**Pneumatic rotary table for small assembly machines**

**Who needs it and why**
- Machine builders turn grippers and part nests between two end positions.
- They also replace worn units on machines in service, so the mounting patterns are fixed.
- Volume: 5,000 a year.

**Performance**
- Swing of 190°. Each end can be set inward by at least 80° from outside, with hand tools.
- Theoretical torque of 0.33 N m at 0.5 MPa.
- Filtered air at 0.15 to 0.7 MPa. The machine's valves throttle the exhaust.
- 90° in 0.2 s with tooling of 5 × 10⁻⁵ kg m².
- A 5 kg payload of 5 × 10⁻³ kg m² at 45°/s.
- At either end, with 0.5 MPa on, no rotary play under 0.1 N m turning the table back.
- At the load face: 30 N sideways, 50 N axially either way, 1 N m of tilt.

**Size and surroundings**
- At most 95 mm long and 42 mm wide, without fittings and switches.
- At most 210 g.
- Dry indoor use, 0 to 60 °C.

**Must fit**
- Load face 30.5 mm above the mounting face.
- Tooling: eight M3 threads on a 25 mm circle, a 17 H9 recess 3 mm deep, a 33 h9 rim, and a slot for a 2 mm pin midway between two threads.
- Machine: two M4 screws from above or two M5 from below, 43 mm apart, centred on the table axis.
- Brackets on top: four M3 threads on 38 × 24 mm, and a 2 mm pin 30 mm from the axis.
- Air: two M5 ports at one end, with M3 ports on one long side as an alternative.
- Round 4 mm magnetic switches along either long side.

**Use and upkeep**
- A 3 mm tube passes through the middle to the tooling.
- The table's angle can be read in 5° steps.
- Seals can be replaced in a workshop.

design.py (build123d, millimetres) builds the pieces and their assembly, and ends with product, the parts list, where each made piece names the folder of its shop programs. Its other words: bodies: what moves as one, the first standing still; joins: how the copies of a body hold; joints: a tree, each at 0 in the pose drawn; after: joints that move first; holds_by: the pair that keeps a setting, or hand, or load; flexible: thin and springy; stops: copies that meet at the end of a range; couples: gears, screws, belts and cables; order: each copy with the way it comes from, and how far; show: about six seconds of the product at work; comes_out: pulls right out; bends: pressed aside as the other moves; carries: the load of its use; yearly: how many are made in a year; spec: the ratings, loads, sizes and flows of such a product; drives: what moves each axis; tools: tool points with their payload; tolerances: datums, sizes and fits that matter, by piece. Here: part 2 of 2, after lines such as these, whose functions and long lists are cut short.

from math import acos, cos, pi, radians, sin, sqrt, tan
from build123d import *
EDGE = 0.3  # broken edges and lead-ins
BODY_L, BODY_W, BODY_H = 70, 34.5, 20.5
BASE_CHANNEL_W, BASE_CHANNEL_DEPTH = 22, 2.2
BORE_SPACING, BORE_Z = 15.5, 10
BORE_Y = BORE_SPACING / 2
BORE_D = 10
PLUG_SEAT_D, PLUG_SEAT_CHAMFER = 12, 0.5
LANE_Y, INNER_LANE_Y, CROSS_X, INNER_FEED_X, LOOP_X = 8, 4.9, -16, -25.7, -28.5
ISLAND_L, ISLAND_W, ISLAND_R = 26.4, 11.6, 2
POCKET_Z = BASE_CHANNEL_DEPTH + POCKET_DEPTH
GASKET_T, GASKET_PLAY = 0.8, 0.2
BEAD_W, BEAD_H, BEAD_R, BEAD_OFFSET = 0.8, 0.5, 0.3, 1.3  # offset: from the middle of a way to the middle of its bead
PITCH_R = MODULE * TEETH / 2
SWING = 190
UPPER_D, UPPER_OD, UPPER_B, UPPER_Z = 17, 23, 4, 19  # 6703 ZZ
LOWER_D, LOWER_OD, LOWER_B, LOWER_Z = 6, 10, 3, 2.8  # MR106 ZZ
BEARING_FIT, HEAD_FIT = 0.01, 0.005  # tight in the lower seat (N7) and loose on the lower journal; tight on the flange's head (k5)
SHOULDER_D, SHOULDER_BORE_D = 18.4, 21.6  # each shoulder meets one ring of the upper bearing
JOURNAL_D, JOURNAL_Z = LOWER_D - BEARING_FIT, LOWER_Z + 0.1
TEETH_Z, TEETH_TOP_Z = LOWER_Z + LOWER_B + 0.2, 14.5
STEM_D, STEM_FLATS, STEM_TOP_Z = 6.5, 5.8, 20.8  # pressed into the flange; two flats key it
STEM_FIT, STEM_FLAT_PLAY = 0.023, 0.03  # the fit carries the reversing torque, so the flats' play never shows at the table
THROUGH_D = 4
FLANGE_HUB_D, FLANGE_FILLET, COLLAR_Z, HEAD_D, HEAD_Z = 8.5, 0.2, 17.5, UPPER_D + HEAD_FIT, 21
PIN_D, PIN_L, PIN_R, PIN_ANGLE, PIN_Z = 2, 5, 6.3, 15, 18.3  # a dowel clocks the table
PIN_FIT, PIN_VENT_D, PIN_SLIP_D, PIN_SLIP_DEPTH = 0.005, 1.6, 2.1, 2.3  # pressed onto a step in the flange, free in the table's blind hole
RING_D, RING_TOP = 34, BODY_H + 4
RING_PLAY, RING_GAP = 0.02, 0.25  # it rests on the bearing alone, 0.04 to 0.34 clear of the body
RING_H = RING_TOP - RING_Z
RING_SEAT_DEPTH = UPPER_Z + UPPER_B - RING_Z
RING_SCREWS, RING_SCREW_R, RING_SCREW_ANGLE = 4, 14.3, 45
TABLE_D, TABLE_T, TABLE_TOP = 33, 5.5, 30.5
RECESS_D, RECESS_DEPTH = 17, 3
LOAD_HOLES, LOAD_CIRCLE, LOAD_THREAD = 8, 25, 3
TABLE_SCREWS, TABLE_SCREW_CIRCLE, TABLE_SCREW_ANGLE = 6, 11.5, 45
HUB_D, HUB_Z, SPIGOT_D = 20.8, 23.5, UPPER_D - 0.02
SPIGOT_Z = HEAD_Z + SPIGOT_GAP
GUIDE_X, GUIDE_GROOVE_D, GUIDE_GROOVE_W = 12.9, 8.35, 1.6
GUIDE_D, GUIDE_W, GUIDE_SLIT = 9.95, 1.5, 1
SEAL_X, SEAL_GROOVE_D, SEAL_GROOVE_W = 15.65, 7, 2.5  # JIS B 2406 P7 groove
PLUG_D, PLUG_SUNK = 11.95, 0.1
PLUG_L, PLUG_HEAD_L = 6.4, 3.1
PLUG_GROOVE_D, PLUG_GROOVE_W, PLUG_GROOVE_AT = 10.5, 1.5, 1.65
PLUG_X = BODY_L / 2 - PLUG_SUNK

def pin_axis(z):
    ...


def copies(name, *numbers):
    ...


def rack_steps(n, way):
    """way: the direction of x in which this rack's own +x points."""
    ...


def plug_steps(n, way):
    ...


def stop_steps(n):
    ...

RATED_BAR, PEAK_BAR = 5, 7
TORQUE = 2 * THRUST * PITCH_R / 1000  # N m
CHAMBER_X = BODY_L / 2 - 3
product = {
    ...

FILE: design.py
    # The plugs and all screws go in with medium-strength threadlocker, and gears and bores are greased; neither is listed
    # Torques, N m: ring screws 0.12, plate screws (class 10.9, the inner two first) 0.35, table screws 0.25, side screws 0.3
    "order": [
        {"put": ["Body-1"]},
        {"put": ["Gasket-1"], "from": [0, 0, -1], "travel": 10},
        {"put": ["Base plate-1"], "from": [0, 0, -1], "travel": 10},
        {"put": copies("Plate screw", 1, 2, 3, 4), "from": [0, 0, -1], "travel": 12},
        *[{"put": [f"Side washer-{n}", f"Side lip-{n}"], "from": [0, -1, 0], "travel": 8} for n in (1, 2)],
        {"put": copies("Side screw", 1, 2), "from": [0, -1, 0], "travel": 10},
        {"put": ["Lower bearing outer ring-1", "Lower bearing inner ring-1"], "from": [0, 0, 1], "travel": 25},
        # Timing: each rack goes in through a sleeve that covers the plug thread and keys on its nose, teeth inward, until it meets
        # the plug at the far end. The pinion then drops into mesh with its dowel toward the body's slot; a tooth out shows as 26 degrees
        *plug_steps(1, -1), *plug_steps(4, 1),
        {"group": "front piston", "steps": rack_steps(1, 1)},
        {"put": ["@front piston"], "from": [1, 0, 0], "travel": 68},
        {"group": "rear piston", "steps": rack_steps(2, -1)},
        {"put": ["@rear piston"], "from": [-1, 0, 0], "travel": 68},
        {"group": "pinion", "steps": [
            {"put": ["Pinion flange-1"]},
            {"put": ["Drive pin-1"], "from": [0, 0, 1], "travel": 8},
            {"put": ["Pinion-1"], "from": [0, 0, -1], "travel": 10},
            {"put": ["Upper bearing outer ring-1", "Upper bearing inner ring-1"], "from": [0, 0, 1], "travel": 10}]},
        {"put": ["@pinion"], "from": [0, 0, 1], "travel": 25},
        {"put": ["Fixed ring-1"], "from": [0, 0, 1], "travel": 10},
        {"put": copies("Ring screw", *range(1, RING_SCREWS + 1)), "from": [0, 0, 1], "travel": 12},
        {"put": ["Table-1"], "from": [0, 0, 1], "travel": 12},
        {"put": copies("Table screw", *range(1, TABLE_SCREWS + 1)), "from": [0, 0, 1], "travel": 16},
        *plug_steps(2, -1), *plug_steps(3, 1),
        *stop_steps(1), *stop_steps(2),
    ],
    "show": [
        {"move": {"table": SWING}, "seconds": 1.2}, {"move": {"table": SWING}, "seconds": 0.4},
        {"move": {"table": 0}, "seconds": 1.2}, {"move": {"table": 0}, "seconds": 0.4},
        {"move": {"table": SWING}, "seconds": 1.2}, {"move": {"table": SWING}, "seconds": 0.4},
        {"move": {"table": 0}, "seconds": 1.2},
    ],
    "carries": [{"on": ["Table-1"], "newtons": 50}],
    "tolerances": {
        "Body": {"general": "ISO 2768-mK", "datums": [[0, -BODY_W / 2 + 2, 0], [UPPER_OD / 2, 0, UPPER_Z + 0.5]],
                 "features": [{"at": [UPPER_OD / 2, 0, UPPER_Z + 0.5], "size": "H7", "ra": 0.8},
                              {"at": [(LOWER_OD - BEARING_FIT) / 2, 0, LOWER_Z + 1], "size": [-0.009, 0.006], "position": 0.02},  # 10 N7
                              *[{"at": [GUIDE_X, y, BORE_Z], "d": BORE_D, "size": "H8", "position": 0.06, "ra": 0.4} for y in (-BORE_Y, BORE_Y)],
                              *[{"at": [end * (PLUG_X - PLUG_GROOVE_AT), y, BORE_Z], "d": PLUG_SEAT_D, "size": "H8", "ra": 0.8}
                                for end in (-1, 1) for y in (-BORE_Y, BORE_Y)],
                              {"at": [(UPPER_OD + SHOULDER_BORE_D) / 4, 0, UPPER_Z], "place": 0.03},
                              {"at": [0, RING_SCREW_R, BODY_H], "place": 0.03},
                              {"at": [ISLAND_L / 4, 0, BASE_CHANNEL_DEPTH], "place": 0.02},
                              {"at": [0, LANE_Y + BEAD_OFFSET, POCKET_Z], "place": 0.02, "ra": 1.6}]},
        "Gasket": {"datums": [[0, LANE_Y, 0]], "features": [{"at": [0, LANE_Y + BEAD_OFFSET, GASKET_T + BEAD_H], "place": 0.08}]},  # ISO 3302-1 M1
        "Fixed ring": {"general": "ISO 2768-mK", "datums": [[(UPPER_OD + SHOULDER_BORE_D) / 4, 0, RING_SEAT_DEPTH], [(UPPER_OD + RING_PLAY) / 2, 0, 1]],
                       "features": [{"at": [RING_D / sqrt(8), RING_D / sqrt(8), RING_H / 2], "size": "h9", "position": 0.03},
                                    {"at": [(UPPER_OD + RING_PLAY) / 2, 0, 1], "size": "JS7", "ra": 0.8},
                                    {"at": [RING_SCREW_R, 0, 0], "place": 0.03}]},
        "Table": {"general": "ISO 2768-mK", "datums": [[(SPIGOT_D + SHOULDER_D) / 4, 0, UPPER_Z + UPPER_B], [SPIGOT_D / 2, 0, SPIGOT_Z + 1]],
                  "features": [{"at": [TABLE_D / 2, 0, TABLE_TOP - 1], "size": "h9", "position": 0.05},
                               {"at": [RECESS_D / 2, 0, TABLE_TOP - 1], "size": "H9", "position": 0.05},
                               {"at": [SPIGOT_D / 2, 0, SPIGOT_Z + 1], "size": "js7", "ra": 0.8},
                               {"at": [*pin_axis(SPIGOT_Z + 1)], "d": PIN_SLIP_D, "size": "H11", "position": 0.05},
                               {"at": [THROUGH_D / 2 + 1, 0, SPIGOT_Z], "place": 0.05}]},
        # The teeth of pinion and racks are gauged over pins, to 0.02 on the pitch line. With the bores' places and the play of the
        # guide rings, each mesh keeps 0.01 to 0.21 of backlash, which the second rack takes up at each stop
        "Pinion": {"general": "ISO 2768-mK", "datums": [[PITCH_R, 0, TEETH_TOP_Z], [0, (STEM_D + STEM_FIT) / 2, COLLAR_Z]],
                   "features": [{"at": [JOURNAL_D / 2, 0, LOWER_Z + 1], "size": "h5", "position": 0.01, "ra": 0.4},
                                {"at": [0, (STEM_D + STEM_FIT) / 2, COLLAR_Z], "size": "js5", "ra": 0.8}]},
        "Pinion flange": {"general": "ISO 2768-mK", "datums": [[(HEAD_D + SHOULDER_D) / 4, 0, UPPER_Z], [HEAD_D / 2, 0, UPPER_Z + 1]],
                          "features": [{"at": [HEAD_D / 2, 0, UPPER_Z + 1], "size": "js5", "ra": 0.4},  # 17 k5
                                       {"at": [0, STEM_D / 2, COLLAR_Z], "size": "H6", "position": 0.02},
                                       {"at": [*pin_axis(HEAD_Z - 1)], "d": PIN_D, "size": "H7", "position": 0.03},
                                       {"at": [0, HEAD_D / 2 - 1, HEAD_Z], "place": 0.05}]},
        "Rack piston": {"general": "ISO 2768-mK",
                        "features": [*[{"at": [x, 0, 0], "d": SEAL_GROOVE_D, "size": "h9", "ra": 0.8} for x in (-SEAL_X, SEAL_X)],
                                     *[{"at": [x, 0, 0], "d": GUIDE_GROOVE_D, "size": "h8", "position": 0.03} for x in (-GUIDE_X, GUIDE_X)]]},
        "Guide ring": {"features": [{"at": [-GUIDE_D / 2, 0, 0], "size": [-0.06, 0.04]}]},  # gauged on a plug of the groove's size
        "End plug": {"general": "ISO 2768-mK",  # the ring is squeezed 13 to 29%
                     "features": [{"at": [0, 0, -PLUG_GROOVE_AT], "d": PLUG_GROOVE_D, "size": "h9", "ra": 0.8},
                                  {"at": [PLUG_D / 2, 0, EDGE - PLUG_HEAD_L], "size": "h8"}]},
    },
    "spec": {
        "size": [None, None, TABLE_TOP],
        "grams": 175,
        "celsius": [0, 60],
        "mates": [["End plug-3", "M5"], ["End plug-4", "M5"], ["Table-1", f"PCD {LOAD_CIRCLE}"]],
        "loads": [{"on": "Table-1", "newtons": 30, "way": [0, 1, 0], "at": [0, 0, TABLE_TOP]},
                  {"on": "Table-1", "newtons": 50, "way": [0, 0, 1], "at": [0, 0, TABLE_TOP]},
                  {"joint": "table", "newton_metres": round(TORQUE * PEAK_BAR / RATED_BAR, 2)},
                  {"in": "Body-1", "bar": PEAK_BAR}],
        "flows": [{"of": "air", "bar": PEAK_BAR, "in": [CHAMBER_X, -BORE_Y, BORE_Z], "out": [INNER_FEED_X, INNER_LANE_Y + 0.5, BORE_Z], "open": {"table": SWING / 2}, "bore": 1},
                  {"of": "air", "bar": PEAK_BAR, "in": [CHAMBER_X, BORE_Y, BORE_Z], "out": [INNER_FEED_X, -INNER_LANE_Y - 0.5, BORE_Z], "open": {"table": SWING / 2}, "bore": 1}],
    },
}
